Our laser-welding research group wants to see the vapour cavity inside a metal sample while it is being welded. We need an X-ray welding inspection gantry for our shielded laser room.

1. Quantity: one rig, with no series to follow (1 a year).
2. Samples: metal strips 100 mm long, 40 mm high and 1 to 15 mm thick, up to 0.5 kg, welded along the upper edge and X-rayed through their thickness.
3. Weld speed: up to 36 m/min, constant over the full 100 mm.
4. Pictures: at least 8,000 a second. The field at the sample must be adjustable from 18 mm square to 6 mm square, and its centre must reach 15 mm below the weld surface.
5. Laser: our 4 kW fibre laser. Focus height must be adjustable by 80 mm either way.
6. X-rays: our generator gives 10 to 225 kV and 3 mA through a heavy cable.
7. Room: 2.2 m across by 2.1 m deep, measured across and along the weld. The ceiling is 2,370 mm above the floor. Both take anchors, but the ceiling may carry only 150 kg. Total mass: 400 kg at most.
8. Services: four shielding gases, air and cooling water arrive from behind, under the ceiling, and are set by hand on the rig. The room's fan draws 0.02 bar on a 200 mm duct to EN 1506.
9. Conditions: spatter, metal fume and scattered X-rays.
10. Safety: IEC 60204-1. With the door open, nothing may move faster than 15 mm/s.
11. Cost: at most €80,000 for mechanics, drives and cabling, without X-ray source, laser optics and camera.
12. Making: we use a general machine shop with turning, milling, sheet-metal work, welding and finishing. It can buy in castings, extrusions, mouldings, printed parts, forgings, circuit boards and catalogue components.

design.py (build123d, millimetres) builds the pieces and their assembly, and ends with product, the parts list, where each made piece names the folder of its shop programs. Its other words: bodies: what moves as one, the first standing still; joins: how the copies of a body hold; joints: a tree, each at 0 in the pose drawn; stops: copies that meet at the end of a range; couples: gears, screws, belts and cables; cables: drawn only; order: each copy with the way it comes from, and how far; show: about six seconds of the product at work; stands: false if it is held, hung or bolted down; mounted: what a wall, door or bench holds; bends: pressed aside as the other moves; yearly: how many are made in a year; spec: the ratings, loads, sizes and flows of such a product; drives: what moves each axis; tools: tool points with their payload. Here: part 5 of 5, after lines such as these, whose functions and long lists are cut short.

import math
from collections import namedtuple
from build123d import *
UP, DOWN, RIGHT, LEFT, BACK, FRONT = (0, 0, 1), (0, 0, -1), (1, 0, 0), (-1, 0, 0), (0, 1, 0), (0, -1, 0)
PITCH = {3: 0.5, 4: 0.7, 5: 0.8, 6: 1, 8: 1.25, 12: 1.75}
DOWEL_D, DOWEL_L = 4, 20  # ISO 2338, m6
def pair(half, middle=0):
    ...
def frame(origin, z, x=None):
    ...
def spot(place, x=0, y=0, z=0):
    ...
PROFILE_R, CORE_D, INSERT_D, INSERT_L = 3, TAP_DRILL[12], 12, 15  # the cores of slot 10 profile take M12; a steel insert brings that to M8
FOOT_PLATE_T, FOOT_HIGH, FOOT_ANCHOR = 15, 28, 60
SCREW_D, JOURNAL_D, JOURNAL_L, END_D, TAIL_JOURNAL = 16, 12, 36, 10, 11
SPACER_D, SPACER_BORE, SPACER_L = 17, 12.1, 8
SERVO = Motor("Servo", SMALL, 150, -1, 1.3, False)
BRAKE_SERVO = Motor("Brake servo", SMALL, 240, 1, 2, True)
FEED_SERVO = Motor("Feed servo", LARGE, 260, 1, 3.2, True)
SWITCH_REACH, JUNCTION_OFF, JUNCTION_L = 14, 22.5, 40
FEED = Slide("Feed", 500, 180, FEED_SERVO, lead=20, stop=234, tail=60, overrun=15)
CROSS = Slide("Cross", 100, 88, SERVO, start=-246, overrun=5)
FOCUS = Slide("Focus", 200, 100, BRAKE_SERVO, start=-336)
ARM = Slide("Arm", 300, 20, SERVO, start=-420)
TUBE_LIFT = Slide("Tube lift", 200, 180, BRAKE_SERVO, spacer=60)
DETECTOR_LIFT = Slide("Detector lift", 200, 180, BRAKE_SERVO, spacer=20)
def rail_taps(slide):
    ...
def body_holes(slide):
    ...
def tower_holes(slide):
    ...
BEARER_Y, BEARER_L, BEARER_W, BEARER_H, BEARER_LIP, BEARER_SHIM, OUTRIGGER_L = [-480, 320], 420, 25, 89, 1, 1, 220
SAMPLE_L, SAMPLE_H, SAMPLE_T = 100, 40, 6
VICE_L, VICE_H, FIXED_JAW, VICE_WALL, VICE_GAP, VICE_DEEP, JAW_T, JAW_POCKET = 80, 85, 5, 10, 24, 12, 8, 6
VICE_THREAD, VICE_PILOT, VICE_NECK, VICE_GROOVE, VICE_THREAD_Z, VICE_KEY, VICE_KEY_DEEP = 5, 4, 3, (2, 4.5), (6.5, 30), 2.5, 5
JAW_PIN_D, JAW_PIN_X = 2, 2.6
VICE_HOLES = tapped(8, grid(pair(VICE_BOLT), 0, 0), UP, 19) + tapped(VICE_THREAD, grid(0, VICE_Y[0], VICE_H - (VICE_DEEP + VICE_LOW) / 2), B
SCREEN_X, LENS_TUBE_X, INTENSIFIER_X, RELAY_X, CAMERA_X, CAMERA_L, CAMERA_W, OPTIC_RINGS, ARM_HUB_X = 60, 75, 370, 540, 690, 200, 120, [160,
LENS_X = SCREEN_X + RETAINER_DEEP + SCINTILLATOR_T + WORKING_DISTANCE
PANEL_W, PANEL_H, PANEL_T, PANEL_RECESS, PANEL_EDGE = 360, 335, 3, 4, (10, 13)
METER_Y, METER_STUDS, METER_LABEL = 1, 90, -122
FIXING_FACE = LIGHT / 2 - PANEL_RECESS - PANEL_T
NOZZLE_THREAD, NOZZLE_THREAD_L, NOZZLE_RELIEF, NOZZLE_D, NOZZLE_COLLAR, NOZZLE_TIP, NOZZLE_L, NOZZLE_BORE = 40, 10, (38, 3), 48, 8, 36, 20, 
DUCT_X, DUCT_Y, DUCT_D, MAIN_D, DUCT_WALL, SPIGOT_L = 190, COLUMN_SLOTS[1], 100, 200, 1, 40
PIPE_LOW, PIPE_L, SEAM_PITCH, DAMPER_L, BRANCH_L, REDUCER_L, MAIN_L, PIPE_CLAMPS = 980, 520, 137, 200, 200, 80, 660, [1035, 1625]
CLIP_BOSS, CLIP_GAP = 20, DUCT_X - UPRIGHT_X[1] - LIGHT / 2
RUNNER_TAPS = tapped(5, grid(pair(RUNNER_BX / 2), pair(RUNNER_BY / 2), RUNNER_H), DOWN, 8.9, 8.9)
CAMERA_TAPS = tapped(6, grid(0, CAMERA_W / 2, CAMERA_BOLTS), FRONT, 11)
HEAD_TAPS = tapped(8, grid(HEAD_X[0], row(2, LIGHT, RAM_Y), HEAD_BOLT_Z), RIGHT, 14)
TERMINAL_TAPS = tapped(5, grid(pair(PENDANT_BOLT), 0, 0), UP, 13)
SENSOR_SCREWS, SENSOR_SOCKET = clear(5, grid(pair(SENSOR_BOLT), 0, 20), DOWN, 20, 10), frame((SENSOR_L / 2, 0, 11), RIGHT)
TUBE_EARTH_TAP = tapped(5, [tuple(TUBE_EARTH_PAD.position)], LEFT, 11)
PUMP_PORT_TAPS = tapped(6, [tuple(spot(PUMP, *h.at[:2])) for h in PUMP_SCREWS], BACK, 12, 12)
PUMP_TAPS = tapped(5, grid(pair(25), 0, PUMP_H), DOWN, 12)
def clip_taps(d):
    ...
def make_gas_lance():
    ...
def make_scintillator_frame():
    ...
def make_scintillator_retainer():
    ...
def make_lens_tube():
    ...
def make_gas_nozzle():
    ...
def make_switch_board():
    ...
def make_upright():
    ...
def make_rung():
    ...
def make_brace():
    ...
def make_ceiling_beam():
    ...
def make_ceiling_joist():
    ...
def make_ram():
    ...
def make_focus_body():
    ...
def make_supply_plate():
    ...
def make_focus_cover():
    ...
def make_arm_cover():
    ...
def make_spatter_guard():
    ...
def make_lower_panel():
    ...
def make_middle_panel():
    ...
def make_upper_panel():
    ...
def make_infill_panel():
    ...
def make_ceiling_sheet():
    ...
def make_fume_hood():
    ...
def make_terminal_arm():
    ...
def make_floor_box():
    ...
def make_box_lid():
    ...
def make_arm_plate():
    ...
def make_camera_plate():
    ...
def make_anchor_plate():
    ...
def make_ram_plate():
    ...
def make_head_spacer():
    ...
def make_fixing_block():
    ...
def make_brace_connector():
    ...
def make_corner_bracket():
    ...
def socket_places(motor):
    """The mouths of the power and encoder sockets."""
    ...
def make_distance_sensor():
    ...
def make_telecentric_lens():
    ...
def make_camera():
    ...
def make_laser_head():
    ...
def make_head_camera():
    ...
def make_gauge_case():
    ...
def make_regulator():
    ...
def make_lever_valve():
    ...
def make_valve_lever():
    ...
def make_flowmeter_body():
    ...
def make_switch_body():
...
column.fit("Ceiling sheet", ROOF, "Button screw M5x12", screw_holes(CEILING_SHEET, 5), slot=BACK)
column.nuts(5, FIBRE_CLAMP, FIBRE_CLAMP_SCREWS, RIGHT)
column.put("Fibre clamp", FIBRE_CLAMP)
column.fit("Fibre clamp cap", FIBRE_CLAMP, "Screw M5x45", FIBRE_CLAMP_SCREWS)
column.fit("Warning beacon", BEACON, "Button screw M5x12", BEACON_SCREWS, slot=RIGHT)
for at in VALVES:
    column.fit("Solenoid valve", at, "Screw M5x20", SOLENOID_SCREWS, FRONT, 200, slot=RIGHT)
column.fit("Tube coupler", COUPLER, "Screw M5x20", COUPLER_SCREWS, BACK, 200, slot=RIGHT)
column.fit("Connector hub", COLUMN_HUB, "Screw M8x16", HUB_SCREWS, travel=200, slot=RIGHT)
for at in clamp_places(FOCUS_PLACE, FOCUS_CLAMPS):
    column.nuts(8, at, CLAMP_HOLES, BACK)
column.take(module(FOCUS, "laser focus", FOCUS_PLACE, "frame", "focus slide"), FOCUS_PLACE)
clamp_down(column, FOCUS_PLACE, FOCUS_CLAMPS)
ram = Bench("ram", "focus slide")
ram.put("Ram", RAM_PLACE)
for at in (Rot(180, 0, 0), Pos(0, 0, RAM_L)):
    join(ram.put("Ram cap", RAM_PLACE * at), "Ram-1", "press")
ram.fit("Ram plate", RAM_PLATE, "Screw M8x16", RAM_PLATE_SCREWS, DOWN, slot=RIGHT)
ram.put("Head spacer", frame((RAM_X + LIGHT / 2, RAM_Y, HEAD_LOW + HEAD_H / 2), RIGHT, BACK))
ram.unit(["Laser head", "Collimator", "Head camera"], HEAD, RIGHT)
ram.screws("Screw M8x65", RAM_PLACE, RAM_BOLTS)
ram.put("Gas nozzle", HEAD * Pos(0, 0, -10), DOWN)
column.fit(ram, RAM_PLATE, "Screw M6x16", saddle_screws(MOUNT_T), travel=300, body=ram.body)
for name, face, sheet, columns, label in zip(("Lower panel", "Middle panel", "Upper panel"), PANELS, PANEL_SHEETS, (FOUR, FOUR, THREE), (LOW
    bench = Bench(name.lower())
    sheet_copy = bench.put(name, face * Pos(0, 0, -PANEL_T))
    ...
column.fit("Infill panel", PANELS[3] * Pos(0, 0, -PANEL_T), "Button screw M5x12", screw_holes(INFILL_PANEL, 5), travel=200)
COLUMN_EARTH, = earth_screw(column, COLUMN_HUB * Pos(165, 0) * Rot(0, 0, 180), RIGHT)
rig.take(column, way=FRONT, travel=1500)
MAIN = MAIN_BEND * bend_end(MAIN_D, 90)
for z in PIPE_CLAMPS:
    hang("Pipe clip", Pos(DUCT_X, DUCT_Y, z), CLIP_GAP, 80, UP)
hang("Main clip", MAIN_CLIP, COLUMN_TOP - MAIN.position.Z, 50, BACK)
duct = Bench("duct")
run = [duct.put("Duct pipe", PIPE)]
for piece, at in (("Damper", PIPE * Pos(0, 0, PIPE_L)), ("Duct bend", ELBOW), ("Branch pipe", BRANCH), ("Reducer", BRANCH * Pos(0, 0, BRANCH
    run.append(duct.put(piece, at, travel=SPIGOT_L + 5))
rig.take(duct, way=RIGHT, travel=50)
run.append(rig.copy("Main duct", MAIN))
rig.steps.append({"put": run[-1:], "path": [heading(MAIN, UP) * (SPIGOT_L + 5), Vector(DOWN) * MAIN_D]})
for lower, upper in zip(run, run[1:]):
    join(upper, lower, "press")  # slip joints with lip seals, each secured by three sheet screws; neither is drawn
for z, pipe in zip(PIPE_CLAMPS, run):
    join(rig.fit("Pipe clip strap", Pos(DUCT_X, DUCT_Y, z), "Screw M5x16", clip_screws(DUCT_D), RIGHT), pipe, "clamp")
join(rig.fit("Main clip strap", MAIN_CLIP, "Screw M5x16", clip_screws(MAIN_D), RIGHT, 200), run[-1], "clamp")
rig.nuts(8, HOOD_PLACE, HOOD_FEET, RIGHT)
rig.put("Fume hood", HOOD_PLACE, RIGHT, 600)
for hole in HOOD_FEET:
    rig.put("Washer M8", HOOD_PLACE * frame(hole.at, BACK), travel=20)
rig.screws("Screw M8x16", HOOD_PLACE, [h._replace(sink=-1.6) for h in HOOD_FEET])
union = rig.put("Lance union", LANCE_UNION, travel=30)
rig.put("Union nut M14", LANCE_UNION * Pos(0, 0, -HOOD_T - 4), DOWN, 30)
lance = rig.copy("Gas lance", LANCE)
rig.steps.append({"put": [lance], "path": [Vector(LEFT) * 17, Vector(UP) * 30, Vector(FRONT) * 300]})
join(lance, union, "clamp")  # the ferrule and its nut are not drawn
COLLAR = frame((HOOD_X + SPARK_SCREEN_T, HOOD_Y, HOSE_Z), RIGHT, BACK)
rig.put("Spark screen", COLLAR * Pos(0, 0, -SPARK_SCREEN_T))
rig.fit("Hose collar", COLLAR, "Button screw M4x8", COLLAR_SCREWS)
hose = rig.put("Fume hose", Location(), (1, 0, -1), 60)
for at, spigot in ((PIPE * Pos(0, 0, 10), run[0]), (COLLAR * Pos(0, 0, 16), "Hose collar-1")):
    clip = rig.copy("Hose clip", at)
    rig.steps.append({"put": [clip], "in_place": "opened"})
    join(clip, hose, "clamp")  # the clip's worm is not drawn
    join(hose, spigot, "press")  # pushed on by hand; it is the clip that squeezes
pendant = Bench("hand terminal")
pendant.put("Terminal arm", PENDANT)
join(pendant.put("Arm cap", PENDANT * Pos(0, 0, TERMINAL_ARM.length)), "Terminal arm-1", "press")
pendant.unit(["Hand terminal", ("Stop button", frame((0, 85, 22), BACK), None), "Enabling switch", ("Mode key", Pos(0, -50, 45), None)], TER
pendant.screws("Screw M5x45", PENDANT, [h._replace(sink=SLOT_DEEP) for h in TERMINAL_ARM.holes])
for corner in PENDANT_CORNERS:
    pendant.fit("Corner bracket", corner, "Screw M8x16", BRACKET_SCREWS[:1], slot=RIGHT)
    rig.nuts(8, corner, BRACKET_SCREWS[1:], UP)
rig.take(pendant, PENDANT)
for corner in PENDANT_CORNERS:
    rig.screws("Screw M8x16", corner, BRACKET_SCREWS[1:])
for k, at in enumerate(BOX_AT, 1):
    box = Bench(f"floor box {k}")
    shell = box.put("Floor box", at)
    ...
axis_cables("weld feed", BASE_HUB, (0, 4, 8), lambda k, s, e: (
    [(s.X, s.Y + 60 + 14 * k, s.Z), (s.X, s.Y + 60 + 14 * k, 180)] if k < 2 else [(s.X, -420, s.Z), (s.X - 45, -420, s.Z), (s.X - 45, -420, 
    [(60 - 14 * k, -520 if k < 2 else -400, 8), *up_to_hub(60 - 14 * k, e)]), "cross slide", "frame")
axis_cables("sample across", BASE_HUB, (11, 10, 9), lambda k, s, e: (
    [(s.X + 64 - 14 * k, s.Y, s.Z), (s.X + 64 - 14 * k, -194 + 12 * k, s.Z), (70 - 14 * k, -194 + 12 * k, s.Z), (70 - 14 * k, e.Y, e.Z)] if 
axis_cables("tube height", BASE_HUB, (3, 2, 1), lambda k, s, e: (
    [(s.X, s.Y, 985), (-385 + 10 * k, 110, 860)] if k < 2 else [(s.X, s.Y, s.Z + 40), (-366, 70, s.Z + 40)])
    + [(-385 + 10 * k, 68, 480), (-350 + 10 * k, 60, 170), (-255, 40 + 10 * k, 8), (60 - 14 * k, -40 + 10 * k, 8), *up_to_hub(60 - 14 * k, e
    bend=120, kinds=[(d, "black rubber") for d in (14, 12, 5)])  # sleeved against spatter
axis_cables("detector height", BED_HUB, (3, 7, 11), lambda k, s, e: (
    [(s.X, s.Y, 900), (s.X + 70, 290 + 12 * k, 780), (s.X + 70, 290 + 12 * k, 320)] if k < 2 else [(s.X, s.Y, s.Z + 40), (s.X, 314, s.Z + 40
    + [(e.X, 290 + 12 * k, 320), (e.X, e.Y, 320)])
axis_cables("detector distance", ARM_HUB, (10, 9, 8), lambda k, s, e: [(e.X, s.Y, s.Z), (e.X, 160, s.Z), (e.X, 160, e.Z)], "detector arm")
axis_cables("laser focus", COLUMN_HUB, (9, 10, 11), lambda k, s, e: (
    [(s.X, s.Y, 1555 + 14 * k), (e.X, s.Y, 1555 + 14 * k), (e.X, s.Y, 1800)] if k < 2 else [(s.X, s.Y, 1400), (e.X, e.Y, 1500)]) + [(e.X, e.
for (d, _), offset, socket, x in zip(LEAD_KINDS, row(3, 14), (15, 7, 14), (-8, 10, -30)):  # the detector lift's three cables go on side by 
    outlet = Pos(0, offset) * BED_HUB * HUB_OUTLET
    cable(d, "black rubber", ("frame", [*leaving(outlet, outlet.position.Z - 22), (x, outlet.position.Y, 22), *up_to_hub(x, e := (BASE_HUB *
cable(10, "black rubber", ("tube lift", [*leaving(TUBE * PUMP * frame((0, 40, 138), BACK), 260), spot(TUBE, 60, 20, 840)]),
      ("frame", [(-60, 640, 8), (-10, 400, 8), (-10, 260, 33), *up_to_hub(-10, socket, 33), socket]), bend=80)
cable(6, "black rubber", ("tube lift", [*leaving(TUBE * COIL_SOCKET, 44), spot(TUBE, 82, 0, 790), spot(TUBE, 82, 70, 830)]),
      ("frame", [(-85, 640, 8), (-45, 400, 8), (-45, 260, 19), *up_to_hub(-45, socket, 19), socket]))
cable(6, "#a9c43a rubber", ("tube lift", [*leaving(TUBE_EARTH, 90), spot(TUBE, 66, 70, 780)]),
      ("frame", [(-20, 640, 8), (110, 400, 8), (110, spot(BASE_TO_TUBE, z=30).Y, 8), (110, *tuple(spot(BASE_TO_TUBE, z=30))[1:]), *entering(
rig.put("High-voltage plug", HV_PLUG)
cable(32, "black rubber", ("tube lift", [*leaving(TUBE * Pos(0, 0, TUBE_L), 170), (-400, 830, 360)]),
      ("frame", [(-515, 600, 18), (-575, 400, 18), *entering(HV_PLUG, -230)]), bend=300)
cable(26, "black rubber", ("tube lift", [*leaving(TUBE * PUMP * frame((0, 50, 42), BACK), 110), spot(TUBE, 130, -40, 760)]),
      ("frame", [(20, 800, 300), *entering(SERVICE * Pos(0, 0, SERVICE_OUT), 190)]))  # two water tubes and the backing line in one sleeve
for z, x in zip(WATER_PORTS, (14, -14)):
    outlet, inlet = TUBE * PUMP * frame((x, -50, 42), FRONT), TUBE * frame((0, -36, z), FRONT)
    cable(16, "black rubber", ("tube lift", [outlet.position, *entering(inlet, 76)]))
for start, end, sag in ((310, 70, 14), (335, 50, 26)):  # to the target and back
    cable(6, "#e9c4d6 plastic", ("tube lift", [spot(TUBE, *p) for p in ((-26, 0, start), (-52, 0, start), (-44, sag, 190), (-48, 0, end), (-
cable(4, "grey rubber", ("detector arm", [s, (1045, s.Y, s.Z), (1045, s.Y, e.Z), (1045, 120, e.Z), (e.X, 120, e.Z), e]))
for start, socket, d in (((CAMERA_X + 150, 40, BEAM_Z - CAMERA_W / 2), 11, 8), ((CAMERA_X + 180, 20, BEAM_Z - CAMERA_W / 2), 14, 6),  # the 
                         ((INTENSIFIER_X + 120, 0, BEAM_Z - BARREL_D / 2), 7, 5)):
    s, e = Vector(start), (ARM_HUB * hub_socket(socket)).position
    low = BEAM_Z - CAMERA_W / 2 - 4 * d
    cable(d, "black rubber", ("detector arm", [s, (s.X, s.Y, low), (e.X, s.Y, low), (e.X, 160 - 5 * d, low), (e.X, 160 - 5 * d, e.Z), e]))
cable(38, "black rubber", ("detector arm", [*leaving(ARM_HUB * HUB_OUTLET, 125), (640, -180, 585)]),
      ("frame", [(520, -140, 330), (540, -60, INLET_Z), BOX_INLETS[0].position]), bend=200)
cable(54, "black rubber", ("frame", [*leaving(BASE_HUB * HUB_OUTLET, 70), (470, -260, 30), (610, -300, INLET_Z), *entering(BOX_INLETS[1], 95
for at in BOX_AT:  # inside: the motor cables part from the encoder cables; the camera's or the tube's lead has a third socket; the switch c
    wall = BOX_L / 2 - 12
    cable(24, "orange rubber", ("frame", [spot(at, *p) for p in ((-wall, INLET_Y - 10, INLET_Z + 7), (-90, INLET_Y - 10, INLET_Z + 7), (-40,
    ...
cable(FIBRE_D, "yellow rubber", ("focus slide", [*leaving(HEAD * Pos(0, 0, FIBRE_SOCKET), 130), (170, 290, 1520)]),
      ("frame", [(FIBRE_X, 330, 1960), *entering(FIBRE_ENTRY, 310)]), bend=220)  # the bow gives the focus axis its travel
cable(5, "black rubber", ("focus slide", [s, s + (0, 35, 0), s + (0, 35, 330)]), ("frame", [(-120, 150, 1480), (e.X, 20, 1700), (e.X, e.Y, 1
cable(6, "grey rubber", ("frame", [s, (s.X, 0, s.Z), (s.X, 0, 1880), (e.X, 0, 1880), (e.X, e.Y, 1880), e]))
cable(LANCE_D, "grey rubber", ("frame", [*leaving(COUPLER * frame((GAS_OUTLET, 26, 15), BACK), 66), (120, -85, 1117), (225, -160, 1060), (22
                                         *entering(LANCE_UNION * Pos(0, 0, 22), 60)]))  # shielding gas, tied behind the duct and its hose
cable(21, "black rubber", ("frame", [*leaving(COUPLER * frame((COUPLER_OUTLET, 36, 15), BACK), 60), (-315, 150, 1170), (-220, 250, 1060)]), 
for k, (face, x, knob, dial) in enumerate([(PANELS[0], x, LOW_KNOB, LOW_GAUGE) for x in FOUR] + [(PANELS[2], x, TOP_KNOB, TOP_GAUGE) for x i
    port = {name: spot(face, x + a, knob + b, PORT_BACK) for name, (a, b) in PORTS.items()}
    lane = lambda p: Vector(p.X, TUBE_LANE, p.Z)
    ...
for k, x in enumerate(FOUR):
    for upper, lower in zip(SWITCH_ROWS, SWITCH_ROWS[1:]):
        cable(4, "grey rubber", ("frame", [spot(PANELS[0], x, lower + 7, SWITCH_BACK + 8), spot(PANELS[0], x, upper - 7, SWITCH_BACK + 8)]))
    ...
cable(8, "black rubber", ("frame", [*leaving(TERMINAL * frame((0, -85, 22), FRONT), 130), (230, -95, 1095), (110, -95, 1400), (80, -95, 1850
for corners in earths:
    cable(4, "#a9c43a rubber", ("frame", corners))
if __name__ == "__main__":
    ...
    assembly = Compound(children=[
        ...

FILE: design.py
        *[at * piece for piece in [make_arm_screw()] for at in PLACES["Arm screw"]],  # Arm screw
        *[at * piece for piece in [make_arm_ball_nut()] for at in PLACES["Arm ball nut"]],  # Arm ball nut
        *[at * piece for piece in [make_arm_cover()] for at in PLACES["Arm cover"]],  # Arm cover
        *[at * piece for piece in [make_arm_plate()] for at in PLACES["Arm plate"]],  # Arm plate
        *[at * piece for piece in [make_distance_sensor()] for at in PLACES["Distance sensor"]],  # Distance sensor
        *[at * piece for piece in [make_sensor_plug()] for at in PLACES["Sensor plug"]],  # Sensor plug
        *[at * piece for piece in [make_lens_tube()] for at in PLACES["Lens tube"]],  # Lens tube
        *[at * piece for piece in [make_scintillator_frame()] for at in PLACES["Scintillator frame"]],  # Scintillator frame
        *[at * piece for piece in [make_scintillator_cushion()] for at in PLACES["Scintillator cushion"]],  # Scintillator cushion
        *[at * piece for piece in [make_scintillator()] for at in PLACES["Scintillator"]],  # Scintillator
        *[at * piece for piece in [make_scintillator_retainer()] for at in PLACES["Scintillator retainer"]],  # Scintillator retainer
        *[at * piece for piece in [make_spatter_guard()] for at in PLACES["Spatter guard"]],  # Spatter guard
        *[at * piece for piece in [make_telecentric_lens()] for at in PLACES["Telecentric lens"]],  # Telecentric lens
        *[at * piece for piece in [make_image_intensifier()] for at in PLACES["Image intensifier"]],  # Image intensifier
        *[at * piece for piece in [make_relay_lens()] for at in PLACES["Relay lens"]],  # Relay lens
        *[at * piece for piece in [make_camera()] for at in PLACES["Camera"]],  # Camera
        *[at * piece for piece in [make_camera_plate()] for at in PLACES["Camera plate"]],  # Camera plate
        *[at * piece for piece in [make_upright()] for at in PLACES["Upright"]],  # Upright
        *[at * piece for piece in [make_upright_cap()] for at in PLACES["Upright cap"]],  # Upright cap
        *[at * piece for piece in [make_fixing_block()] for at in PLACES["Fixing block"]],  # Fixing block
        *[at * piece for piece in [make_rung()] for at in PLACES["Rung"]],  # Rung
        *[at * piece for piece in [make_screw_m8x55()] for at in PLACES["Screw M8x55"]],  # Screw M8x55
        *[at * piece for piece in [make_ceiling_beam()] for at in PLACES["Ceiling beam"]],  # Ceiling beam
        *[at * piece for piece in [make_corner_bracket()] for at in PLACES["Corner bracket"]],  # Corner bracket
        *[at * piece for piece in [make_brace()] for at in PLACES["Brace"]],  # Brace
        *[at * piece for piece in [make_brace_connector()] for at in PLACES["Brace connector"]],  # Brace connector
        *[at * piece for piece in [make_ceiling_joist()] for at in PLACES["Ceiling joist"]],  # Ceiling joist
        *[at * piece for piece in [make_joist_cap()] for at in PLACES["Joist cap"]],  # Joist cap
        *[at * piece for piece in [make_anchor_plate()] for at in PLACES["Anchor plate"]],  # Anchor plate
        *[at * piece for piece in [make_supply_plate()] for at in PLACES["Supply plate"]],  # Supply plate
        *[at * piece for piece in [make_push_in_fitting()] for at in PLACES["Push-in fitting"]],  # Push-in fitting
        *[at * piece for piece in [make_union_nut_m14()] for at in PLACES["Union nut M14"]],  # Union nut M14
        *[at * piece for piece in [make_ceiling_sheet()] for at in PLACES["Ceiling sheet"]],  # Ceiling sheet
        *[at * piece for piece in [make_fibre_clamp()] for at in PLACES["Fibre clamp"]],  # Fibre clamp
        *[at * piece for piece in [make_fibre_clamp_cap()] for at in PLACES["Fibre clamp cap"]],  # Fibre clamp cap
        *[at * piece for piece in [make_warning_beacon()] for at in PLACES["Warning beacon"]],  # Warning beacon
        *[at * piece for piece in [make_solenoid_valve()] for at in PLACES["Solenoid valve"]],  # Solenoid valve
        *[at * piece for piece in [make_tube_coupler()] for at in PLACES["Tube coupler"]],  # Tube coupler
        *[at * piece for piece in [make_focus_body()] for at in PLACES["Focus body"]],  # Focus body
        *[at * piece for piece in [make_focus_rail()] for at in PLACES["Focus rail"]],  # Focus rail
        *[at * piece for piece in [make_focus_runner()] for at in PLACES["Focus runner"]],  # Focus runner
        *[at * piece for piece in [make_focus_screw()] for at in PLACES["Focus screw"]],  # Focus screw
        *[at * piece for piece in [make_focus_ball_nut()] for at in PLACES["Focus ball nut"]],  # Focus ball nut
        *[at * piece for piece in [make_focus_cover()] for at in PLACES["Focus cover"]],  # Focus cover
        *[at * piece for piece in [make_ram()] for at in PLACES["Ram"]],  # Ram
        *[at * piece for piece in [make_ram_cap()] for at in PLACES["Ram cap"]],  # Ram cap
        *[at * piece for piece in [make_ram_plate()] for at in PLACES["Ram plate"]],  # Ram plate
        *[at * piece for piece in [make_head_spacer()] for at in PLACES["Head spacer"]],  # Head spacer
        *[at * piece for piece in [make_laser_head()] for at in PLACES["Laser head"]],  # Laser head
        *[at * piece for piece in [make_collimator()] for at in PLACES["Collimator"]],  # Collimator
        *[at * piece for piece in [make_head_camera()] for at in PLACES["Head camera"]],  # Head camera
        *[at * piece for piece in [make_screw_m8x65()] for at in PLACES["Screw M8x65"]],  # Screw M8x65
        *[at * piece for piece in [make_gas_nozzle()] for at in PLACES["Gas nozzle"]],  # Gas nozzle
        *[at * piece for piece in [make_lower_panel()] for at in PLACES["Lower panel"]],  # Lower panel
        *[at * piece for piece in [make_label_plate()] for at in PLACES["Label plate"]],  # Label plate
        *[at * piece for piece in [make_gauge_case()] for at in PLACES["Gauge case"]],  # Gauge case
        *[at * piece for piece in [make_gauge_dial()] for at in PLACES["Gauge dial"]],  # Gauge dial
        *[at * piece for piece in [make_regulator()] for at in PLACES["Regulator"]],  # Regulator
        *[at * piece for piece in [make_panel_nut_m30()] for at in PLACES["Panel nut M30"]],  # Panel nut M30
        *[at * piece for piece in [make_switch_knob()] for at in PLACES["Switch knob"]],  # Switch knob
        *[at * piece for piece in [make_switch_body()] for at in PLACES["Switch body"]],  # Switch body
        *[at * piece for piece in [make_panel_nut_m22()] for at in PLACES["Panel nut M22"]],  # Panel nut M22
        *[at * piece for piece in [make_button_cap()] for at in PLACES["Button cap"]],  # Button cap
        *[at * piece for piece in [make_button_body()] for at in PLACES["Button body"]],  # Button body
        *[at * piece for piece in [make_middle_panel()] for at in PLACES["Middle panel"]],  # Middle panel
        *[at * piece for piece in [make_flowmeter_body()] for at in PLACES["Flowmeter body"]],  # Flowmeter body
        *[at * piece for piece in [make_flowmeter_glass()] for at in PLACES["Flowmeter glass"]],  # Flowmeter glass
        *[at * piece for piece in [make_flowmeter_knob()] for at in PLACES["Flowmeter knob"]],  # Flowmeter knob
        *[at * piece for piece in [make_flowmeter_plate()] for at in PLACES["Flowmeter plate"]],  # Flowmeter plate
        *[at * piece for piece in [make_panel_nut_m12()] for at in PLACES["Panel nut M12"]],  # Panel nut M12
        *[at * piece for piece in [make_upper_panel()] for at in PLACES["Upper panel"]],  # Upper panel
        *[at * piece for piece in [make_lever_valve()] for at in PLACES["Lever valve"]],  # Lever valve
        *[at * piece for piece in [make_valve_nut_m30()] for at in PLACES["Valve nut M30"]],  # Valve nut M30
        *[at * piece for piece in [make_valve_lever()] for at in PLACES["Valve lever"]],  # Valve lever
        *[at * piece for piece in [make_long_label_plate()] for at in PLACES["Long label plate"]],  # Long label plate
        *[at * piece for piece in [make_infill_panel()] for at in PLACES["Infill panel"]],  # Infill panel
        *[at * piece for piece in [make_rod_m8x80()] for at in PLACES["Rod M8x80"]],  # Rod M8x80
        *[at * piece for piece in [make_clip_spacer()] for at in PLACES["Clip spacer"]],  # Clip spacer
        *[at * piece for piece in [make_pipe_clip()] for at in PLACES["Pipe clip"]],  # Pipe clip
        *[at * piece for piece in [make_rod_m8x50()] for at in PLACES["Rod M8x50"]],  # Rod M8x50
        *[at * piece for piece in [make_washer_m8()] for at in PLACES["Washer M8"]],  # Washer M8
        *[at * piece for piece in [make_nut_m8()] for at in PLACES["Nut M8"]],  # Nut M8
        *[at * piece for piece in [make_main_clip()] for at in PLACES["Main clip"]],  # Main clip
        *[at * piece for piece in [make_duct_pipe()] for at in PLACES["Duct pipe"]],  # Duct pipe
        *[at * piece for piece in [make_damper()] for at in PLACES["Damper"]],  # Damper
        *[at * piece for piece in [make_duct_bend()] for at in PLACES["Duct bend"]],  # Duct bend
        *[at * piece for piece in [make_branch_pipe()] for at in PLACES["Branch pipe"]],  # Branch pipe
        *[at * piece for piece in [make_reducer()] for at in PLACES["Reducer"]],  # Reducer
        *[at * piece for piece in [make_main_bend()] for at in PLACES["Main bend"]],  # Main bend
        *[at * piece for piece in [make_main_duct()] for at in PLACES["Main duct"]],  # Main duct
        *[at * piece for piece in [make_pipe_clip_strap()] for at in PLACES["Pipe clip strap"]],  # Pipe clip strap
        *[at * piece for piece in [make_main_clip_strap()] for at in PLACES["Main clip strap"]],  # Main clip strap
        *[at * piece for piece in [make_fume_hood()] for at in PLACES["Fume hood"]],  # Fume hood
        *[at * piece for piece in [make_lance_union()] for at in PLACES["Lance union"]],  # Lance union
        *[at * piece for piece in [make_gas_lance()] for at in PLACES["Gas lance"]],  # Gas lance
        *[at * piece for piece in [make_spark_screen()] for at in PLACES["Spark screen"]],  # Spark screen
        *[at * piece for piece in [make_hose_collar()] for at in PLACES["Hose collar"]],  # Hose collar
        *[at * piece for piece in [make_fume_hose()] for at in PLACES["Fume hose"]],  # Fume hose
        *[at * piece for piece in [make_hose_clip()] for at in PLACES["Hose clip"]],  # Hose clip
        *[at * piece for piece in [make_terminal_arm()] for at in PLACES["Terminal arm"]],  # Terminal arm
        *[at * piece for piece in [make_hand_terminal()] for at in PLACES["Hand terminal"]],  # Hand terminal
        *[at * piece for piece in [make_stop_button()] for at in PLACES["Stop button"]],  # Stop button
        *[at * piece for piece in [make_enabling_switch()] for at in PLACES["Enabling switch"]],  # Enabling switch
        *[at * piece for piece in [make_mode_key()] for at in PLACES["Mode key"]],  # Mode key
        *[at * piece for piece in [make_floor_box()] for at in PLACES["Floor box"]],  # Floor box
        *[at * piece for piece in [make_board_standoff()] for at in PLACES["Board standoff"]],  # Board standoff
        *[at * piece for piece in [make_lid_nut()] for at in PLACES["Lid nut"]],  # Lid nut
        *[at * piece for piece in [make_switch_board()] for at in PLACES["Switch board"]],  # Switch board
        *[at * piece for piece in [make_conduit_gland()] for at in PLACES["Conduit gland"]],  # Conduit gland
        *[at * piece for piece in [make_gland_nut_m50()] for at in PLACES["Gland nut M50"]],  # Gland nut M50
        *[at * piece for piece in [make_cabinet_socket()] for at in PLACES["Cabinet socket"]],  # Cabinet socket
        *[at * piece for piece in [make_signal_socket()] for at in PLACES["Signal socket"]],  # Signal socket
        *[at * piece for piece in [make_data_socket()] for at in PLACES["Data socket"]],  # Data socket
        *[at * piece for piece in [make_gland_nut_m25()] for at in PLACES["Gland nut M25"]],  # Gland nut M25
        *[at * piece for piece in [make_box_lid()] for at in PLACES["Box lid"]],  # Box lid
        *[at * piece for piece in [make_earth_nut()] for at in PLACES["Earth nut"]],  # Earth nut
        *[at * piece for piece in [make_tube_socket()] for at in PLACES["Tube socket"]],  # Tube socket
        *[at * piece for piece in [make_high_voltage_plug()] for at in PLACES["High-voltage plug"]],  # High-voltage plug
    ])


def made(folder, material, finish, **more):
    return {"folder": folder, "material": material, "finish": finish, **more}


def bought(name, finish, material, grams, *threads, **more):
    return {"bought": name, "finish": finish, "material": material, "grams": grams, **({"threads": list(threads)} if threads else {}), **more}


def male(d, pitch, low, high, at=Location()):
    return {"male": True, "d": d, "pitch": pitch, "from": spot(at, z=low), "to": spot(at, z=high)}


def female(d, pitch, low, high, at=Location()):
    return {**male(d, pitch, low, high, at), "male": False}


def taps(holes):
    return [female(h.thread, h.fine or PITCH[h.thread], 0, h.thread_depth, frame(h.at, h.along)) for h in holes if h.thread]


def guide_entries(label, length):
    name = f"profile rail and carriage 15, flanged, {length:g} long, 11.4 kN, height within 0.02"
    return {f"{label} rail": bought(name, "ground steel", "bearing steel", round(1.45 * length)), f"{label} runner": bought(name, "ground steel", "bearing steel", 170, *taps(RUNNER_TAPS))}


def axis_entries(slide):
    name = f"ball screw and nut {SCREW_D} x {slide.lead}, thread {slide.end:g} long"
    return {f"{slide.label} screw": bought(name, "bright steel", "bearing steel", round(1.45 * slide.end + 50), male(JOURNAL_D, 1, -JOURNAL_L, -22)),
            f"{slide.label} ball nut": bought(name, "grey steel", "bearing steel", 220), **guide_entries(slide.label, slide.rail)}


def servo_entries(motor, kilograms):
    name = f"AC servo motor {motor.drive.flange} flange, 400 V, {motor.torque} N m, 3000 rpm, multi-turn encoder" + ", 24 V spring brake" * motor.brake
    return {f"{motor.name} case": bought(name, "#33363a paint", "aluminium", round(750 * kilograms), *[male(17, 1, 0, 10, at) for at in socket_places(motor)]),
            f"{motor.name} rotor": bought(name, "bright steel", "steel", round(250 * kilograms))}


EXTRUSION, PLATE, SHEET, STEEL = "aluminium 6063-T6", "aluminium 6061-T6", "aluminium 5052-H32", "mild steel S235"
BRIGHT, BLACK, DARK, BLUE, WHITE, ZINC = "aluminium", "#1b1c1e anodised aluminium", "#3c3f43 anodised aluminium", "#23287d paint", "#e4e9e6 paint", "zinc steel"
XRAY_TUBE = "open microfocus X-ray tube 10 to 225 kV, 3 mA, 6 micron spot, side window"
WELD_HEAD = "laser welding head 4 kW, collimator 125, lens 250, with camera"
COUPLING, FEED_COUPLING = "jaw coupling size 14, 30 x 35, clamp hubs, 12.5 N m", "jaw coupling size 19, 40 x 50, clamp hubs, 21 N m"
GAUGE, METER = "back-entry pressure gauge 40, 0 to 10 bar, front flange", "float flowmeter 5 to 50 l/min with needle valve"
SELECTOR, BUTTON, TERMINAL_UNIT = "panel selector switch 22 mm, 24 V", "panel push button 22 mm, 24 V", "hand terminal 24 V with emergency stop, three-position enabling switch and mode key, two channels each"

product = {
    "name": "High-speed X-ray gantry for laser welding",
    "yearly": 1,
    "pieces": {
        "Corner post": made("corner_post", EXTRUSION, BRIGHT),
        "Long beam": made("long_beam", EXTRUSION, BRIGHT),
        "Mid post": made("mid_post", EXTRUSION, BRIGHT),
        "Cross member": made("cross_member", EXTRUSION, BRIGHT),
        "Gantry bed": made("gantry_bed", EXTRUSION, BRIGHT),
        "Bed riser": made("bed_riser", EXTRUSION, BRIGHT),
        "Upright": made("upright", EXTRUSION, BRIGHT),
        "Rung": made("rung", EXTRUSION, BRIGHT),
        "Brace": made("brace", EXTRUSION, BRIGHT),
        "Ceiling beam": made("ceiling_beam", EXTRUSION, BRIGHT),
        "Ceiling joist": made("ceiling_joist", EXTRUSION, BRIGHT),
        "Ram": made("ram", EXTRUSION, BRIGHT),
        "Tube arm": made("tube_arm", EXTRUSION, BRIGHT),
        "Feed body": made("feed_body", PLATE, BRIGHT, threads=taps(rail_taps(FEED) + body_holes(FEED))),
        "Cross body": made("cross_body", PLATE, BRIGHT, threads=taps(rail_taps(CROSS) + body_holes(CROSS))),
        "Focus body": made("focus_body", PLATE, BRIGHT, threads=taps(rail_taps(FOCUS) + body_holes(FOCUS))),
        "Arm body": made("arm_body", PLATE, BRIGHT, threads=taps(rail_taps(ARM) + body_holes(ARM))),
        "Tube lift body": made("tube_lift_body", PLATE, BRIGHT, threads=taps(rail_taps(TUBE_LIFT) + tower_holes(TUBE_LIFT))),
        "Detector lift body": made("detector_lift_body", PLATE, BRIGHT, threads=taps(rail_taps(DETECTOR_LIFT) + tower_holes(DETECTOR_LIFT))),
        "Clamp bar": made("clamp_bar", PLATE, DARK),
        "Feed clamp bar": made("feed_clamp_bar", PLATE, DARK),
        "Band clamp": made("band_clamp", SHEET, BRIGHT),
        "Band guide": made("band_guide", "PA12", "black plastic"),
        "Switch shield": made("switch_shield", "steel DC01", "blackened steel"),
        "Tower side plate": made("tower_side_plate", SHEET, BRIGHT),
        "Window guard": made("window_guard", SHEET, BRIGHT),
        "Scintillator retainer": made("scintillator_retainer", SHEET, BLACK),
        "Lens tube": made("lens_tube", PLATE, BRIGHT, inside="black paint"),
        "Supply plate": made("supply_plate", SHEET, BRIGHT),
        "Gas lance": made("gas_lance", "stainless steel 304", "stainless steel"),
        "Vice screw": made("vice_screw", "free-cutting steel 11SMnPb30", "blackened steel", threads=[male(VICE_THREAD, PITCH[VICE_THREAD], *VICE_THREAD_Z)]),
        "Feed tail plate": made("feed_tail_plate", PLATE, BLACK),
        "Cross cover": made("cross_cover", SHEET, BLACK),
        "Focus cover": made("focus_cover", SHEET, BLACK),
        "Arm cover": made("arm_cover", SHEET, BLACK),
        "Tube lift cover": made("tube_lift_cover", SHEET, BLACK),
        "Detector lift cover": made("detector_lift_cover", SHEET, BLACK),
        "End cap": made("end_cap", SHEET, BLACK),
        "Bed end plate": made("bed_end_plate", PLATE, BRIGHT),
        "Stand": made("stand", STEEL, "black paint"),
        "Stand foot": made("stand_foot", STEEL, "black paint"),
        "Spatter tray": made("spatter_tray", "steel DC01", "blackened steel"),
        "Nose steady": made("nose_steady", PLATE, BLACK),
        "Spatter guard": made("spatter_guard", SHEET, BRIGHT),
        "Lower panel": made("lower_panel", SHEET, BLUE),
        "Middle panel": made("middle_panel", SHEET, BLUE),
        "Upper panel": made("upper_panel", SHEET, BLUE),
        "Infill panel": made("infill_panel", SHEET, BLUE),
        "Ceiling sheet": made("ceiling_sheet", SHEET, BLUE),
        "Fume hood": made("fume_hood", STEEL, ZINC),
        "Terminal arm": made("terminal_arm", EXTRUSION, BRIGHT),
        "Floor box": made("floor_box", "steel DC01", WHITE),
        "Box lid": made("box_lid", "steel DC01", WHITE),
        "Bearing block": made("bearing_block", PLATE, BLACK),
        "Feed head plate": made("feed_head_plate", PLATE, BLACK),
        "Tower head plate": made("tower_head_plate", PLATE, BRIGHT),
        "Tail plate": made("tail_plate", PLATE, BLACK),
        "Tower tail plate": made("tower_tail_plate", PLATE, BRIGHT),
        "Nut block": made("nut_block", PLATE, BRIGHT),
        "Tower nut block": made("tower_nut_block", PLATE, BRIGHT),
        "Coupling housing": made("coupling_housing", PLATE, BLACK),
        "Feed coupling housing": made("feed_coupling_housing", PLATE, DARK),
        "Motor plate": made("motor_plate", PLATE, BRIGHT),
        "Feed motor plate": made("feed_motor_plate", PLATE, BRIGHT),
        "Stop block": made("stop_block", PLATE, BLACK),
        "Saddle": made("saddle", PLATE, BLACK),
        "Tower carriage": made("tower_carriage", PLATE, BRIGHT),
        "Foot plate": made("foot_plate", PLATE, BRIGHT),
        "Rail bearer": made("rail_bearer", PLATE, BLACK),
        "Shoe": made("shoe", PLATE, BLACK),
        "Cross table": made("cross_table", PLATE, BLACK),
        "Sample table": made("sample_table", PLATE, BLACK),
        "Vice riser": made("vice_riser", PLATE, "#6b706c anodised aluminium"),
        "Vice body": made("vice_body", "steel C45", "blackened steel", threads=taps(VICE_HOLES)),
        "Vice jaw": made("vice_jaw", "steel C45", "blackened steel"),
        "Tube plate": made("tube_plate", PLATE, BLACK),
        "Tube shelf": made("tube_shelf", PLATE, BLACK),
        "Tube gusset": made("tube_gusset", PLATE, BLACK),
        "Ring saddle": made("ring_saddle", PLATE, BLACK),
        "Ring cap": made("ring_cap", PLATE, BLACK),
        "Arm plate": made("arm_plate", PLATE, BRIGHT),
        "Scintillator frame": made("scintillator_frame", PLATE, BRIGHT),
        "Camera plate": made("camera_plate", PLATE, BLACK),
        "Anchor plate": made("anchor_plate", PLATE, BLACK),
        "Ram plate": made("ram_plate", PLATE, BRIGHT),
        "Head spacer": made("head_spacer", PLATE, BLACK),
        "Spacer ring": made("spacer_ring", "steel C45", "blackened steel"),
        "Gas nozzle": made("gas_nozzle", "copper", "copper", threads=[male(NOZZLE_THREAD, 1, NOZZLE_RELIEF[1], NOZZLE_THREAD_L)]),
        "Switch board": made("switch_board", "FR4", "green plastic"),
        "Sample": bought("weld sample 100 x 40 x 6", "grey steel", "steel", 188, prop=True),
        "Core insert": bought("threaded insert M12 outside, M8 inside, 15 long, steel", ZINC, "steel", 7, male(INSERT_D, PITCH[INSERT_D], -INSERT_L, 0), female(8, PITCH[8], 0, -INSERT_L)),
        "Dowel": {"bought": f"ISO2338 {DOWEL_D}x{DOWEL_L}"},

        "Jaw pin": {"bought": f"ISO2338 {JAW_PIN_D}x{VICE_DEEP}"},
        "Bearing shim": bought("shim washer for a 28 bore, from a set of 0.2 to 0.7 in steps of 0.02", "bright steel", "steel", 0.3),
        "Bearer shim": bought("laminated shim 30 x 25, sold 2 thick, peeled in layers of 0.05 to about 1", "stainless steel", "stainless steel 304", 5),
        "Grease nipple": bought("grease nipple DIN 71412 A, M6", ZINC, "steel", 3, male(6, 1, -5, 0)),
        "Sealing band": bought("cover band for linear modules 68 x 0.15, magnetic spring steel", "blackened steel", "spring steel", 81, flexible=True),
        "Magnetic tape": bought("self-adhesive magnetic tape 3 x 0.6", "black plastic", "bonded ferrite", 6),
        "Spark screen": bought("spark screen 130, stainless wire mesh 0.5 in a flat rim", "stainless steel", "stainless steel 304", 30),
        "Lance union": bought("bulkhead union M14x1, 8 mm ferrule clamp to 8 mm push-in", "nickel", "brass", 35, male(14, 1, -16, 0)),
        "Fibre clamp": bought("two-piece pipe clamp 12", "black plastic", "PA6", 20),
        "Fibre clamp cap": bought("two-piece pipe clamp 12", "black plastic", "PA6", 20),
        "Warning beacon": bought("signal tower 70 with two monitored LED tiers and a horn, 24 V, 0.3 A", "#d9861c plastic", "PC", 380),
        "Circular level": bought("self-adhesive circular spirit level 30", BLACK, "aluminium", 15),
        "Long label plate": bought("self-adhesive label plate 76 x 9", "white plastic", "ABS", 0.8),
        "Hammer nut M8": bought("serrated hammer nut for slot 10, M8, steel", ZINC, "mild steel", 6.6, female(8, 1.25, 2.5, -6)),
        "Hammer nut M5": bought("serrated hammer nut for slot 10, M5, steel", ZINC, "mild steel", 8, female(5, 0.8, 2.5, -6)),
        "Fixing block": bought("quarter-turn panel clip for slot 10, with M5 nut", "grey plastic", "PA6-GF30", 16, female(5, 0.8, -FIXING_FACE, FIXING_FACE, frame((0, 0, PANEL_EDGE[0]), BACK))),
        "Post cap": bought("profile end cap 80 x 80", "#2b2e31 plastic", "PA6", 30),
        "Ram cap": bought("profile end cap 45 x 90", "black plastic", "PA6", 18),
        "Joist cap": bought("profile end cap 45 x 90", "black plastic", "PA6", 18),
        "Upright cap": bought("profile end cap 45 x 180", "black plastic", "PA6", 36),
        "Arm cap": bought("profile end cap 45 x 45", "black plastic", "PA6", 9),
        "Earth lug": bought("crimp ring terminal M5, 4-6 mm2", "tin", "copper", 3),
        "Contact washer": bought("serrated earthing washer M5, 16 across", ZINC, "steel", 1.7),
        "Earth nut": {"bought": "ISO7040 M5"},
        "Lid nut": {"bought": "CLINCH M3"},
        "Glide strip": bought("self-adhesive nylon wear strip 24 x 0.8", "white plastic", "PA6", 3),
        "Clip spacer": bought("round spacer sleeve for M8, 25 x 60", BRIGHT, "aluminium", 70),
        "Service coupler": bought("three-way hose coupler for cooling water and backing vacuum", BRIGHT, "aluminium", 250),
        "Brace connector": bought("45 degree profile connector 45 x 45, die-cast", "black paint", "aluminium", 70),
        "Corner bracket": bought("profile gusset 90 x 90 with round cap", "#232628 paint", "aluminium", 230),
        "Levelling foot": bought("bolt-down machine mount with swivelling M12 stud, base 50", "black paint", "steel", 300, male(12, 1.75, FOOT_HIGH, FOOT_HIGH + 50)),
        "Nut M12": {"bought": "ISO4032 M12"},
        "Nut M8": {"bought": "ISO4032 M8"},
        "Washer M8": {"bought": "ISO7089 M8"},
        "Fixed bearing outer": bought("sealed angular contact ball bearing pair 7001-2RS DB, 12 x 28 x 16", "ground steel", "bearing steel", 32),
        "Fixed bearing inner": bought("sealed angular contact ball bearing pair 7001-2RS DB, 12 x 28 x 16", "ground steel", "bearing steel", 14),
        "Floating bearing outer": bought("sealed deep groove ball bearing 6000-2RS, 10 x 26 x 8", "ground steel", "bearing steel", 11),
        "Floating bearing inner": bought("sealed deep groove ball bearing 6000-2RS, 10 x 26 x 8", "ground steel", "bearing steel", 8),
        "Circlip": bought("circlip DIN 471 for a 10 mm journal", "blackened steel", "spring steel", 0.4, flexible=True),
        "Lock nut": bought("self-locking spindle nut M12x1", "blackened steel", "steel", 12, female(JOURNAL_D, 1, 0, SPACER_L)),
        "Screw hub": bought(COUPLING, BRIGHT, "aluminium", 20),
        "Feed screw hub": bought(FEED_COUPLING, BRIGHT, "aluminium", 62),
        "Motor hub": bought(COUPLING, BRIGHT, "aluminium", 18),
        "Feed motor hub": bought(FEED_COUPLING, BRIGHT, "aluminium", 53),
        "Coupling star": bought(COUPLING, "red plastic", "polyurethane", 5),
        "Feed coupling star": bought(FEED_COUPLING, "red plastic", "polyurethane", 9),
        "Motor plug": bought("keyed circular cable plug M17, 630 V, 9 A", "nickel", "brass", 60, female(17, 1, 0, 10)),
        "Buffer": bought("rubber stop buffer 12 x 20, stud M4", "black rubber", "rubber", 5, male(4, 0.7, -8, 0)),
        "Stop pin": bought("steel stop pin 12 x 20, stud M4, faced with 3 mm of polyurethane 90 Shore A", ZINC, "steel", 16, male(4, 0.7, -8, 0)),
        "Buffer post 60": bought("hexagon standoff M4 x 60, male-female, steel", ZINC, "steel", 38, male(4, 0.7, -8, 0), female(4, 0.7, 50, 60)),
        "Buffer post 20": bought("hexagon standoff M4 x 20, male-female, steel", ZINC, "steel", 13, male(4, 0.7, -8, 0), female(4, 0.7, 10, 20)),
        "Limit switch": bought("inductive proximity sensor M8, 2 mm on all metals, PNP, normally closed, 10 to 30 V", "nickel", "brass", 12, male(8, 1, -SWITCH_REACH, 5)),
        "Switch nut M8": bought("hex lock nut M8x1", "nickel", "brass", 2, female(8, 1, 0, 3)),
        "Switch junction": bought("three-way sensor junction with five-pin plug, 30 V", "black plastic", "PBT-GF30", 22),
        "Connector hub": bought("die-cast connector hub, 16 keyed, screened feed-through sockets with plugs, conduit outlet, 630 V, 16 A", "#3a3d3a paint", "aluminium", 1200),
        "Slotted trunking": bought("slotted cable trunking 44 x 30, 250 long", "black plastic", "PVC", 60),
        "Tube body": bought(XRAY_TUBE, "black paint", "steel", 13000, female(36, 1, 410, 421), *taps(PUMP_PORT_TAPS + TUBE_EARTH_TAP)),
        "Tube coil": bought(XRAY_TUBE, "#2b3a8c paint", "steel", 1500, female(36, 1, 300, 311), male(36, 1, 410, 420)),
        "Tube nose": bought(XRAY_TUBE, "stainless steel", "stainless steel 304", 2000, male(36, 1, 300, 310)),
        "Vacuum pump": bought("turbomolecular vacuum pump 70 l/s", BRIGHT, "aluminium", 2000, *taps(PUMP_TAPS)),
        "Pump drive": bought("plug-on controller of the turbo pump, 24 V", "black paint", "aluminium", 400),
        "High-voltage plug": bought("high-voltage cable plug R24, 225 kV", "black rubber", "rubber", 450),
        "Scintillator": bought("scintillator plate 90 x 2, decay 1 microsecond", "#d8dc9a plastic", "ceramic", 66),
        "Scintillator cushion": bought("foam ring 90 x 82 x 2", "black rubber", "foam", 0.3),
        "Distance sensor": bought("optical distance sensor 20 to 400 mm, 24 V, plug M12", "black plastic", "ABS", 45, male(12, 1, 0, 10, SENSOR_SOCKET)),
        "Sensor plug": bought("keyed cable plug M12, four-pin, 30 V", "#e2641c plastic", "TPU", 9, female(12, 1, 0, 10)),
        "Telecentric lens": bought("telecentric lens, 80 mm field, working distance 115", "#b9bfbb paint", "aluminium", 1700, male(42, 1, INTENSIFIER_X - LENS_X, INTENSIFIER_X - LENS_X + 6)),
        "Image intensifier": bought("gated image intensifier with booster, 24 V", "black paint", "aluminium", 2000, female(42, 1, 0, 9), male(42, 1, RELAY_X - INTENSIFIER_X, RELAY_X - INTENSIFIER_X + 6)),
        "Relay lens": bought("zoom relay lens, magnification 1 to 1.2", "black paint", "aluminium", 750, female(42, 1, 0, 9), male(42, 1, CAMERA_X - RELAY_X, CAMERA_X - RELAY_X + 6)),
        "Camera": bought("high-speed camera, 512 x 512 at 10,000 frames a second, 24 V", "#9aa3a8 paint", "aluminium", 4200, *taps(CAMERA_TAPS), female(42, 1, 0, 9)),
        "Laser head": bought(WELD_HEAD, "#35352e paint", "aluminium", 3000, *taps(HEAD_TAPS), female(NOZZLE_THREAD, 1, -10, 3)),
        "Collimator": bought(WELD_HEAD, BRIGHT, "aluminium", 800),
        "Head camera": bought(WELD_HEAD, "#262b3d paint", "aluminium", 250),
        "Gauge case": bought(GAUGE, "black paint", "steel", 80),
        "Gauge dial": bought(GAUGE, "white paint", "aluminium", 4),
        "Regulator": bought("panel pressure regulator 0.5 to 8 bar, push-in ports 6", "black plastic", "PA6-GF30", 150, male(30, 1.5, -PANEL_T, 8)),
        "Lever valve": bought("panel ball valve, push-in ports 6", "nickel", "brass", 320, male(30, 1.5, -PANEL_T, 8)),
        "Valve lever": bought("lever handle for a panel ball valve", "nickel", "zinc", 30),
        "Flowmeter body": bought(METER, "black paint", "aluminium", 260, *[male(12, 1, -16, 0, Pos(0, y)) for y in pair(METER_STUDS)]),
        "Flowmeter glass": bought(METER, "#e6eeea plastic", "acrylic", 20),
        "Flowmeter knob": bought(METER, "#c8453c plastic", "ABS", 8),
        "Flowmeter plate": bought(METER, "white plastic", "ABS", 0.6),
        "Switch body": bought(SELECTOR, "#c4c9cc plastic", "PA6", 35, male(22, 1.5, -16, 0)),
        "Switch knob": bought(SELECTOR, "black plastic", "PA6", 5),
        "Button body": bought(BUTTON, "#c4c9cc plastic", "PA6", 35, male(22, 1.5, -16, 0)),
        "Button cap": bought(BUTTON, "white plastic", "PC", 2),
        "Label plate": bought("self-adhesive label plate 36 x 9", "white plastic", "ABS", 0.4),
        "Panel nut M30": bought("knurled panel nut M30x1.5", "black plastic", "PA6", 3, female(30, 1.5, 0, 6)),
        "Valve nut M30": bought("hex lock nut M30x1.5", "nickel", "brass", 14, female(30, 1.5, 0, 6)),
        "Panel nut M22": bought("hex lock nut M22x1.5", "nickel", "brass", 6, female(22, 1.5, 0, 4)),
        "Panel nut M12": bought("hex lock nut M12x1", "nickel", "brass", 4, female(12, 1, 0, 4)),
        "Solenoid valve": bought("solenoid valve 2/2, 24 V DC, push-in ports 6", "#3a3d3a paint", "aluminium", 110),
        "Tube coupler": bought("tube manifold: four ways with check valves to one outlet, three to a multi-core hose", BRIGHT, "aluminium", 700),
        "Push-in fitting": bought("bulkhead push-in union M14x1 for 6 mm tube", "nickel", "brass", 26, male(14, 1, -14, 0)),
        "Union nut M14": bought("hex lock nut M14x1", "nickel", "brass", 3, female(14, 1, 0, 4)),
        "Data socket": bought("screened panel socket M25 for gigabit Ethernet", "nickel", "brass", 70, male(25, 1.5, -12, 0)),
        "Tube socket": bought("keyed, screened panel socket M25, 12 poles, 60 V, 8 A", "nickel", "brass", 80, male(25, 1.5, -12, 0)),
        "Signal socket": bought("keyed, screened panel socket M50, 61 poles, 60 V, 7 A", "nickel", "zinc", 230, male(50, 1.5, -12, 0)),
        "Gland nut M25": bought("hex lock nut M25x1.5", "nickel", "brass", 9, female(25, 1.5, 0, 4)),
        "Conduit gland": bought("conduit gland M50 x 1.5", "black plastic", "PA6", 70, male(50, 1.5, -12, 0)),
        "Cabinet socket": bought("keyed, screened panel socket M50, 26 poles, 630 V, 16 A", "nickel", "zinc", 260, male(50, 1.5, -12, 0)),
        "Gland nut M50": bought("hex lock nut M50x1.5", "nickel", "brass", 40, female(50, 1.5, 0, 6)),
        "Board standoff": {"bought": "STANDOFF M3x8"},
        "Hand terminal": bought(TERMINAL_UNIT, "#26292b plastic", "ABS", 420, *taps(TERMINAL_TAPS)),
        "Stop button": bought(TERMINAL_UNIT, "red plastic", "PA6", 25),
        "Enabling switch": bought(TERMINAL_UNIT, "black plastic", "PA6", 50),
        "Mode key": bought(TERMINAL_UNIT, "nickel", "brass", 20),
        "Duct pipe": bought("spiral duct 100, 520 long", ZINC, "galvanised steel", 750),
        "Branch pipe": bought("plain duct 100, 200 long", ZINC, "galvanised steel", 290),
        "Main duct": bought("spiral duct 200, 660 long", ZINC, "galvanised steel", 1900),
        "Damper": bought("duct regulating damper 100", ZINC, "galvanised steel", 600),
        "Duct bend": bought("pressed duct bend 100, 45 degrees", ZINC, "galvanised steel", 300),
        "Main bend": bought("pressed duct bend 200, 90 degrees", ZINC, "galvanised steel", 1300),
        "Reducer": bought("pressed duct reducer 200 to 100", ZINC, "galvanised steel", 400),
        "Fume hose": bought("flexible corrugated metal fume hose 100, least bend radius 100, to 400 C", ZINC, "galvanised steel", 900, flexible=True),
        "Hose clip": bought("worm-drive hose clip 90 to 110", "stainless steel", "stainless steel 304", 22, flexible=True),
        "Hose collar": bought("flanged duct collar 100", "black paint", "steel", 180),
        "Pipe clip strap": bought("two-screw pipe clip 100, M8", "grey steel", "steel", 70),
        "Main clip strap": bought("two-screw pipe clip 200, M8", "grey steel", "steel", 130),
        "Pipe clip": bought("two-screw pipe clip 100, M8", "grey steel", "steel", 80, *taps(clip_taps(DUCT_D)), female(8, 1.25, DUCT_D / 2 + 7, DUCT_D / 2 + CLIP_BOSS, frame((0, 0, 0), LEFT))),
        "Main clip": bought("two-screw pipe clip 200, M8", "grey steel", "steel", 140, *taps(clip_taps(MAIN_D)), female(8, 1.25, MAIN_D / 2 + 7, MAIN_D / 2 + CLIP_BOSS, frame((0, 0, 0), LEFT))),
        **{name: entry for slide in (FEED, CROSS, FOCUS, ARM, TUBE_LIFT, DETECTOR_LIFT) for name, entry in axis_entries(slide).items()},
        **guide_entries("Outrigger", OUTRIGGER_L), **servo_entries(SERVO, 1.6), **servo_entries(BRAKE_SERVO, 2.8), **servo_entries(FEED_SERVO, 6.4),
        **{name: {"bought": f"{standard} {name.split()[-1]}"} for name in PLACES for start, standard in (("Screw M", "ISO4762"), ("Button screw M", "ISO7380"), ("Rod M", "ROD")) if name.startswith(start)},
    },
    "bodies": BODIES,
    "joins": JOINS,
    # Ranges run from buffer to buffer. Toward the tube, the cross axis trips its switch at -7 and meets its stop pin at -12, where the vice is still 3.8 from the steady
    #     and the sample 6.5 from the window's guard; the thickest sample needs -4.5.
    # Where two travels overlap, the safety controller compares the absolute encoders and stops both axes (safely limited position, IEC 61800-5-2):
    #     sample across less detector distance stays under 15 (at least 4 short of contact), tube height less laser focus under 175 (7 short),
    #     and, while the detector distance is below -5, detector height less laser focus under 110 (10 short).
    "joints": JOINTS,
    "stops": STOPS,
    "couples": COUPLES,
    "bends": BENDS,
    "drives": DRIVES,
    "tools": [{"on": "Vice body-1", "at": spot(VICE, z=VICE_H - VICE_DEEP + SAMPLE_H), "payload_kg": 0.5}],
    # The drive cabinet (400 V three-phase, 16 A, with the main switch and all breakers) stands outside the room; it plugs into the floor boxes' sockets and the column's hub.
    # Motors: one drive each, by the screened orange cables (4 x 1.5 mm2 and a brake pair); feed 8 A peak, the other five 5 A peak; plugs 9 A.
    # Encoders: 8 V, 0.1 A each from its drive, by the screened green cables. The two lifts' drives are coupled as a gantry.
    # Every cable keeps its own screen and plug through the hubs and conduits. The base's conduit (47 inside) is filled to 41%, the arm's (32 inside) to 32%.
    #     At the boxes, motors, brakes and earth take the cabinet socket (25 poles at most); encoders, switches and 24 V take the signal socket (46 at most).
    # 24 V, 5 A for control, 2.9 A used: four brakes (0.4 A each, the drives' brake outputs, orange cables); 18 switches with their lamps (0.3 A, junctions, black five-core cables,
    #     switch boards with 1 A fuses, controller inputs; those of the focus axis go straight from the column's hub); 4 gas valves (0.1 A each, controller outputs),
    #     12 panel switches (0.1 A, inputs) and the beacon (0.3 A, safety outputs), grey cables; the hand terminal (0.2 A, safety inputs).
    # 24 V, 10 A for imaging, 4.8 A used: camera (4 A), intensifier (0.5 A), their trigger and the distance sensor (40 mA), through the arm's hub;
    #     the head's camera (0.2 A and video), through the column's hub. The camera records to its own memory, which is read by Ethernet through the data socket.
    # 24 V, 10 A for the tube, 4 A used and 7 A while the pump runs up: pump drive and coil drivers, each by a cable of its own through the base's hub and the tube socket.
    # High voltage: 225 kV, 3 mA from the generator, by the thick cable to its plug.
    # The shielded room is the guard. The safety controller has three circuits, of two channels each:
    #     Stop: the stop buttons on the hand terminal and at the desk outside shut the laser and cut the high voltage at once. The drives brake (the feed in 6 mm from 667 mm/s),
    #         then lose their torque, and the brakes drop (category 1, IEC 60204-1). If its drive trips, the feed's own 4 N m brake stops it in 23 mm; welds end 25 short of the buffers.
    #     Motion: with the door open, the axes move only with the terminal's key at set-up and its enabling switch held half down, at a safely limited 10 mm/s.
    #     Beams: high voltage, laser and full speed need that same, only key taken out of the terminal and turned at the desk outside, the room searched, and the door shut and locked.
    #         The horn then sounds for 20 s; the beacon's lamps, one for X-rays and one for the laser, are monitored. The door's inside release breaks this circuit.
    #         The sample table is the laser's backstop: the shutter is released only while the weld feed is between 10 and 130 and the sample across is under 25 (safe cam, IEC 61800-5-2).
    # Earth: each motor by its power cable; X-ray tube, base, column, boxes and lids by wires of their own, all on toothed washers.
    # From the supply plate: four shielding gases (regulator, flowmeter, solenoid valve) meet in the manifold and go on by one hose to the lance, which they leave at 3 to 29 m/s;
    #     air for the head's window (upper regulator) and the head's cooling water, in and out (lever valves), reach the head in one sleeve.
    # The tube's chiller and backing pump stand outside and go on the service coupler; the room's fan draws on the open end of the duct.
    "cables": CABLES,
    "order": GROUPS + rig.steps,
    "show": [
        {"move": {"tube height": 120, "detector height": 120, "detector distance": 200, "laser focus": 80, "weld feed": -155}, "seconds": 1.5},
        {"move": {"sample across": 45}, "seconds": 0.6},
        {"move": {"sample across": 0}, "seconds": 0.6},
        {"move": {"tube height": 0, "detector height": 0, "detector distance": 40, "laser focus": 0}, "seconds": 1.5},
        {"move": {"weld feed": 295}, "seconds": 1.2, "steady": True},
        {"move": {"weld feed": 0, "detector distance": 0}, "seconds": 0.8},
    ],
    "stands": False,  # feet and boxes are anchored to the floor, the column to the ceiling; the anchors belong to the building
    "mounted": [f"{piece}-{k}" for piece in ("Levelling foot", "Anchor plate", "Floor box") for k in range(1, len(PLACES[piece]) + 1)],
    "spec": {"grams": 340000,
             "flows": [{"of": "air", "bar": 0.02, "in": spot(COLLAR, z=5), "out": spot(MAIN, z=MAIN_L - 10)}]},  # the 0.02 bar are suction
}
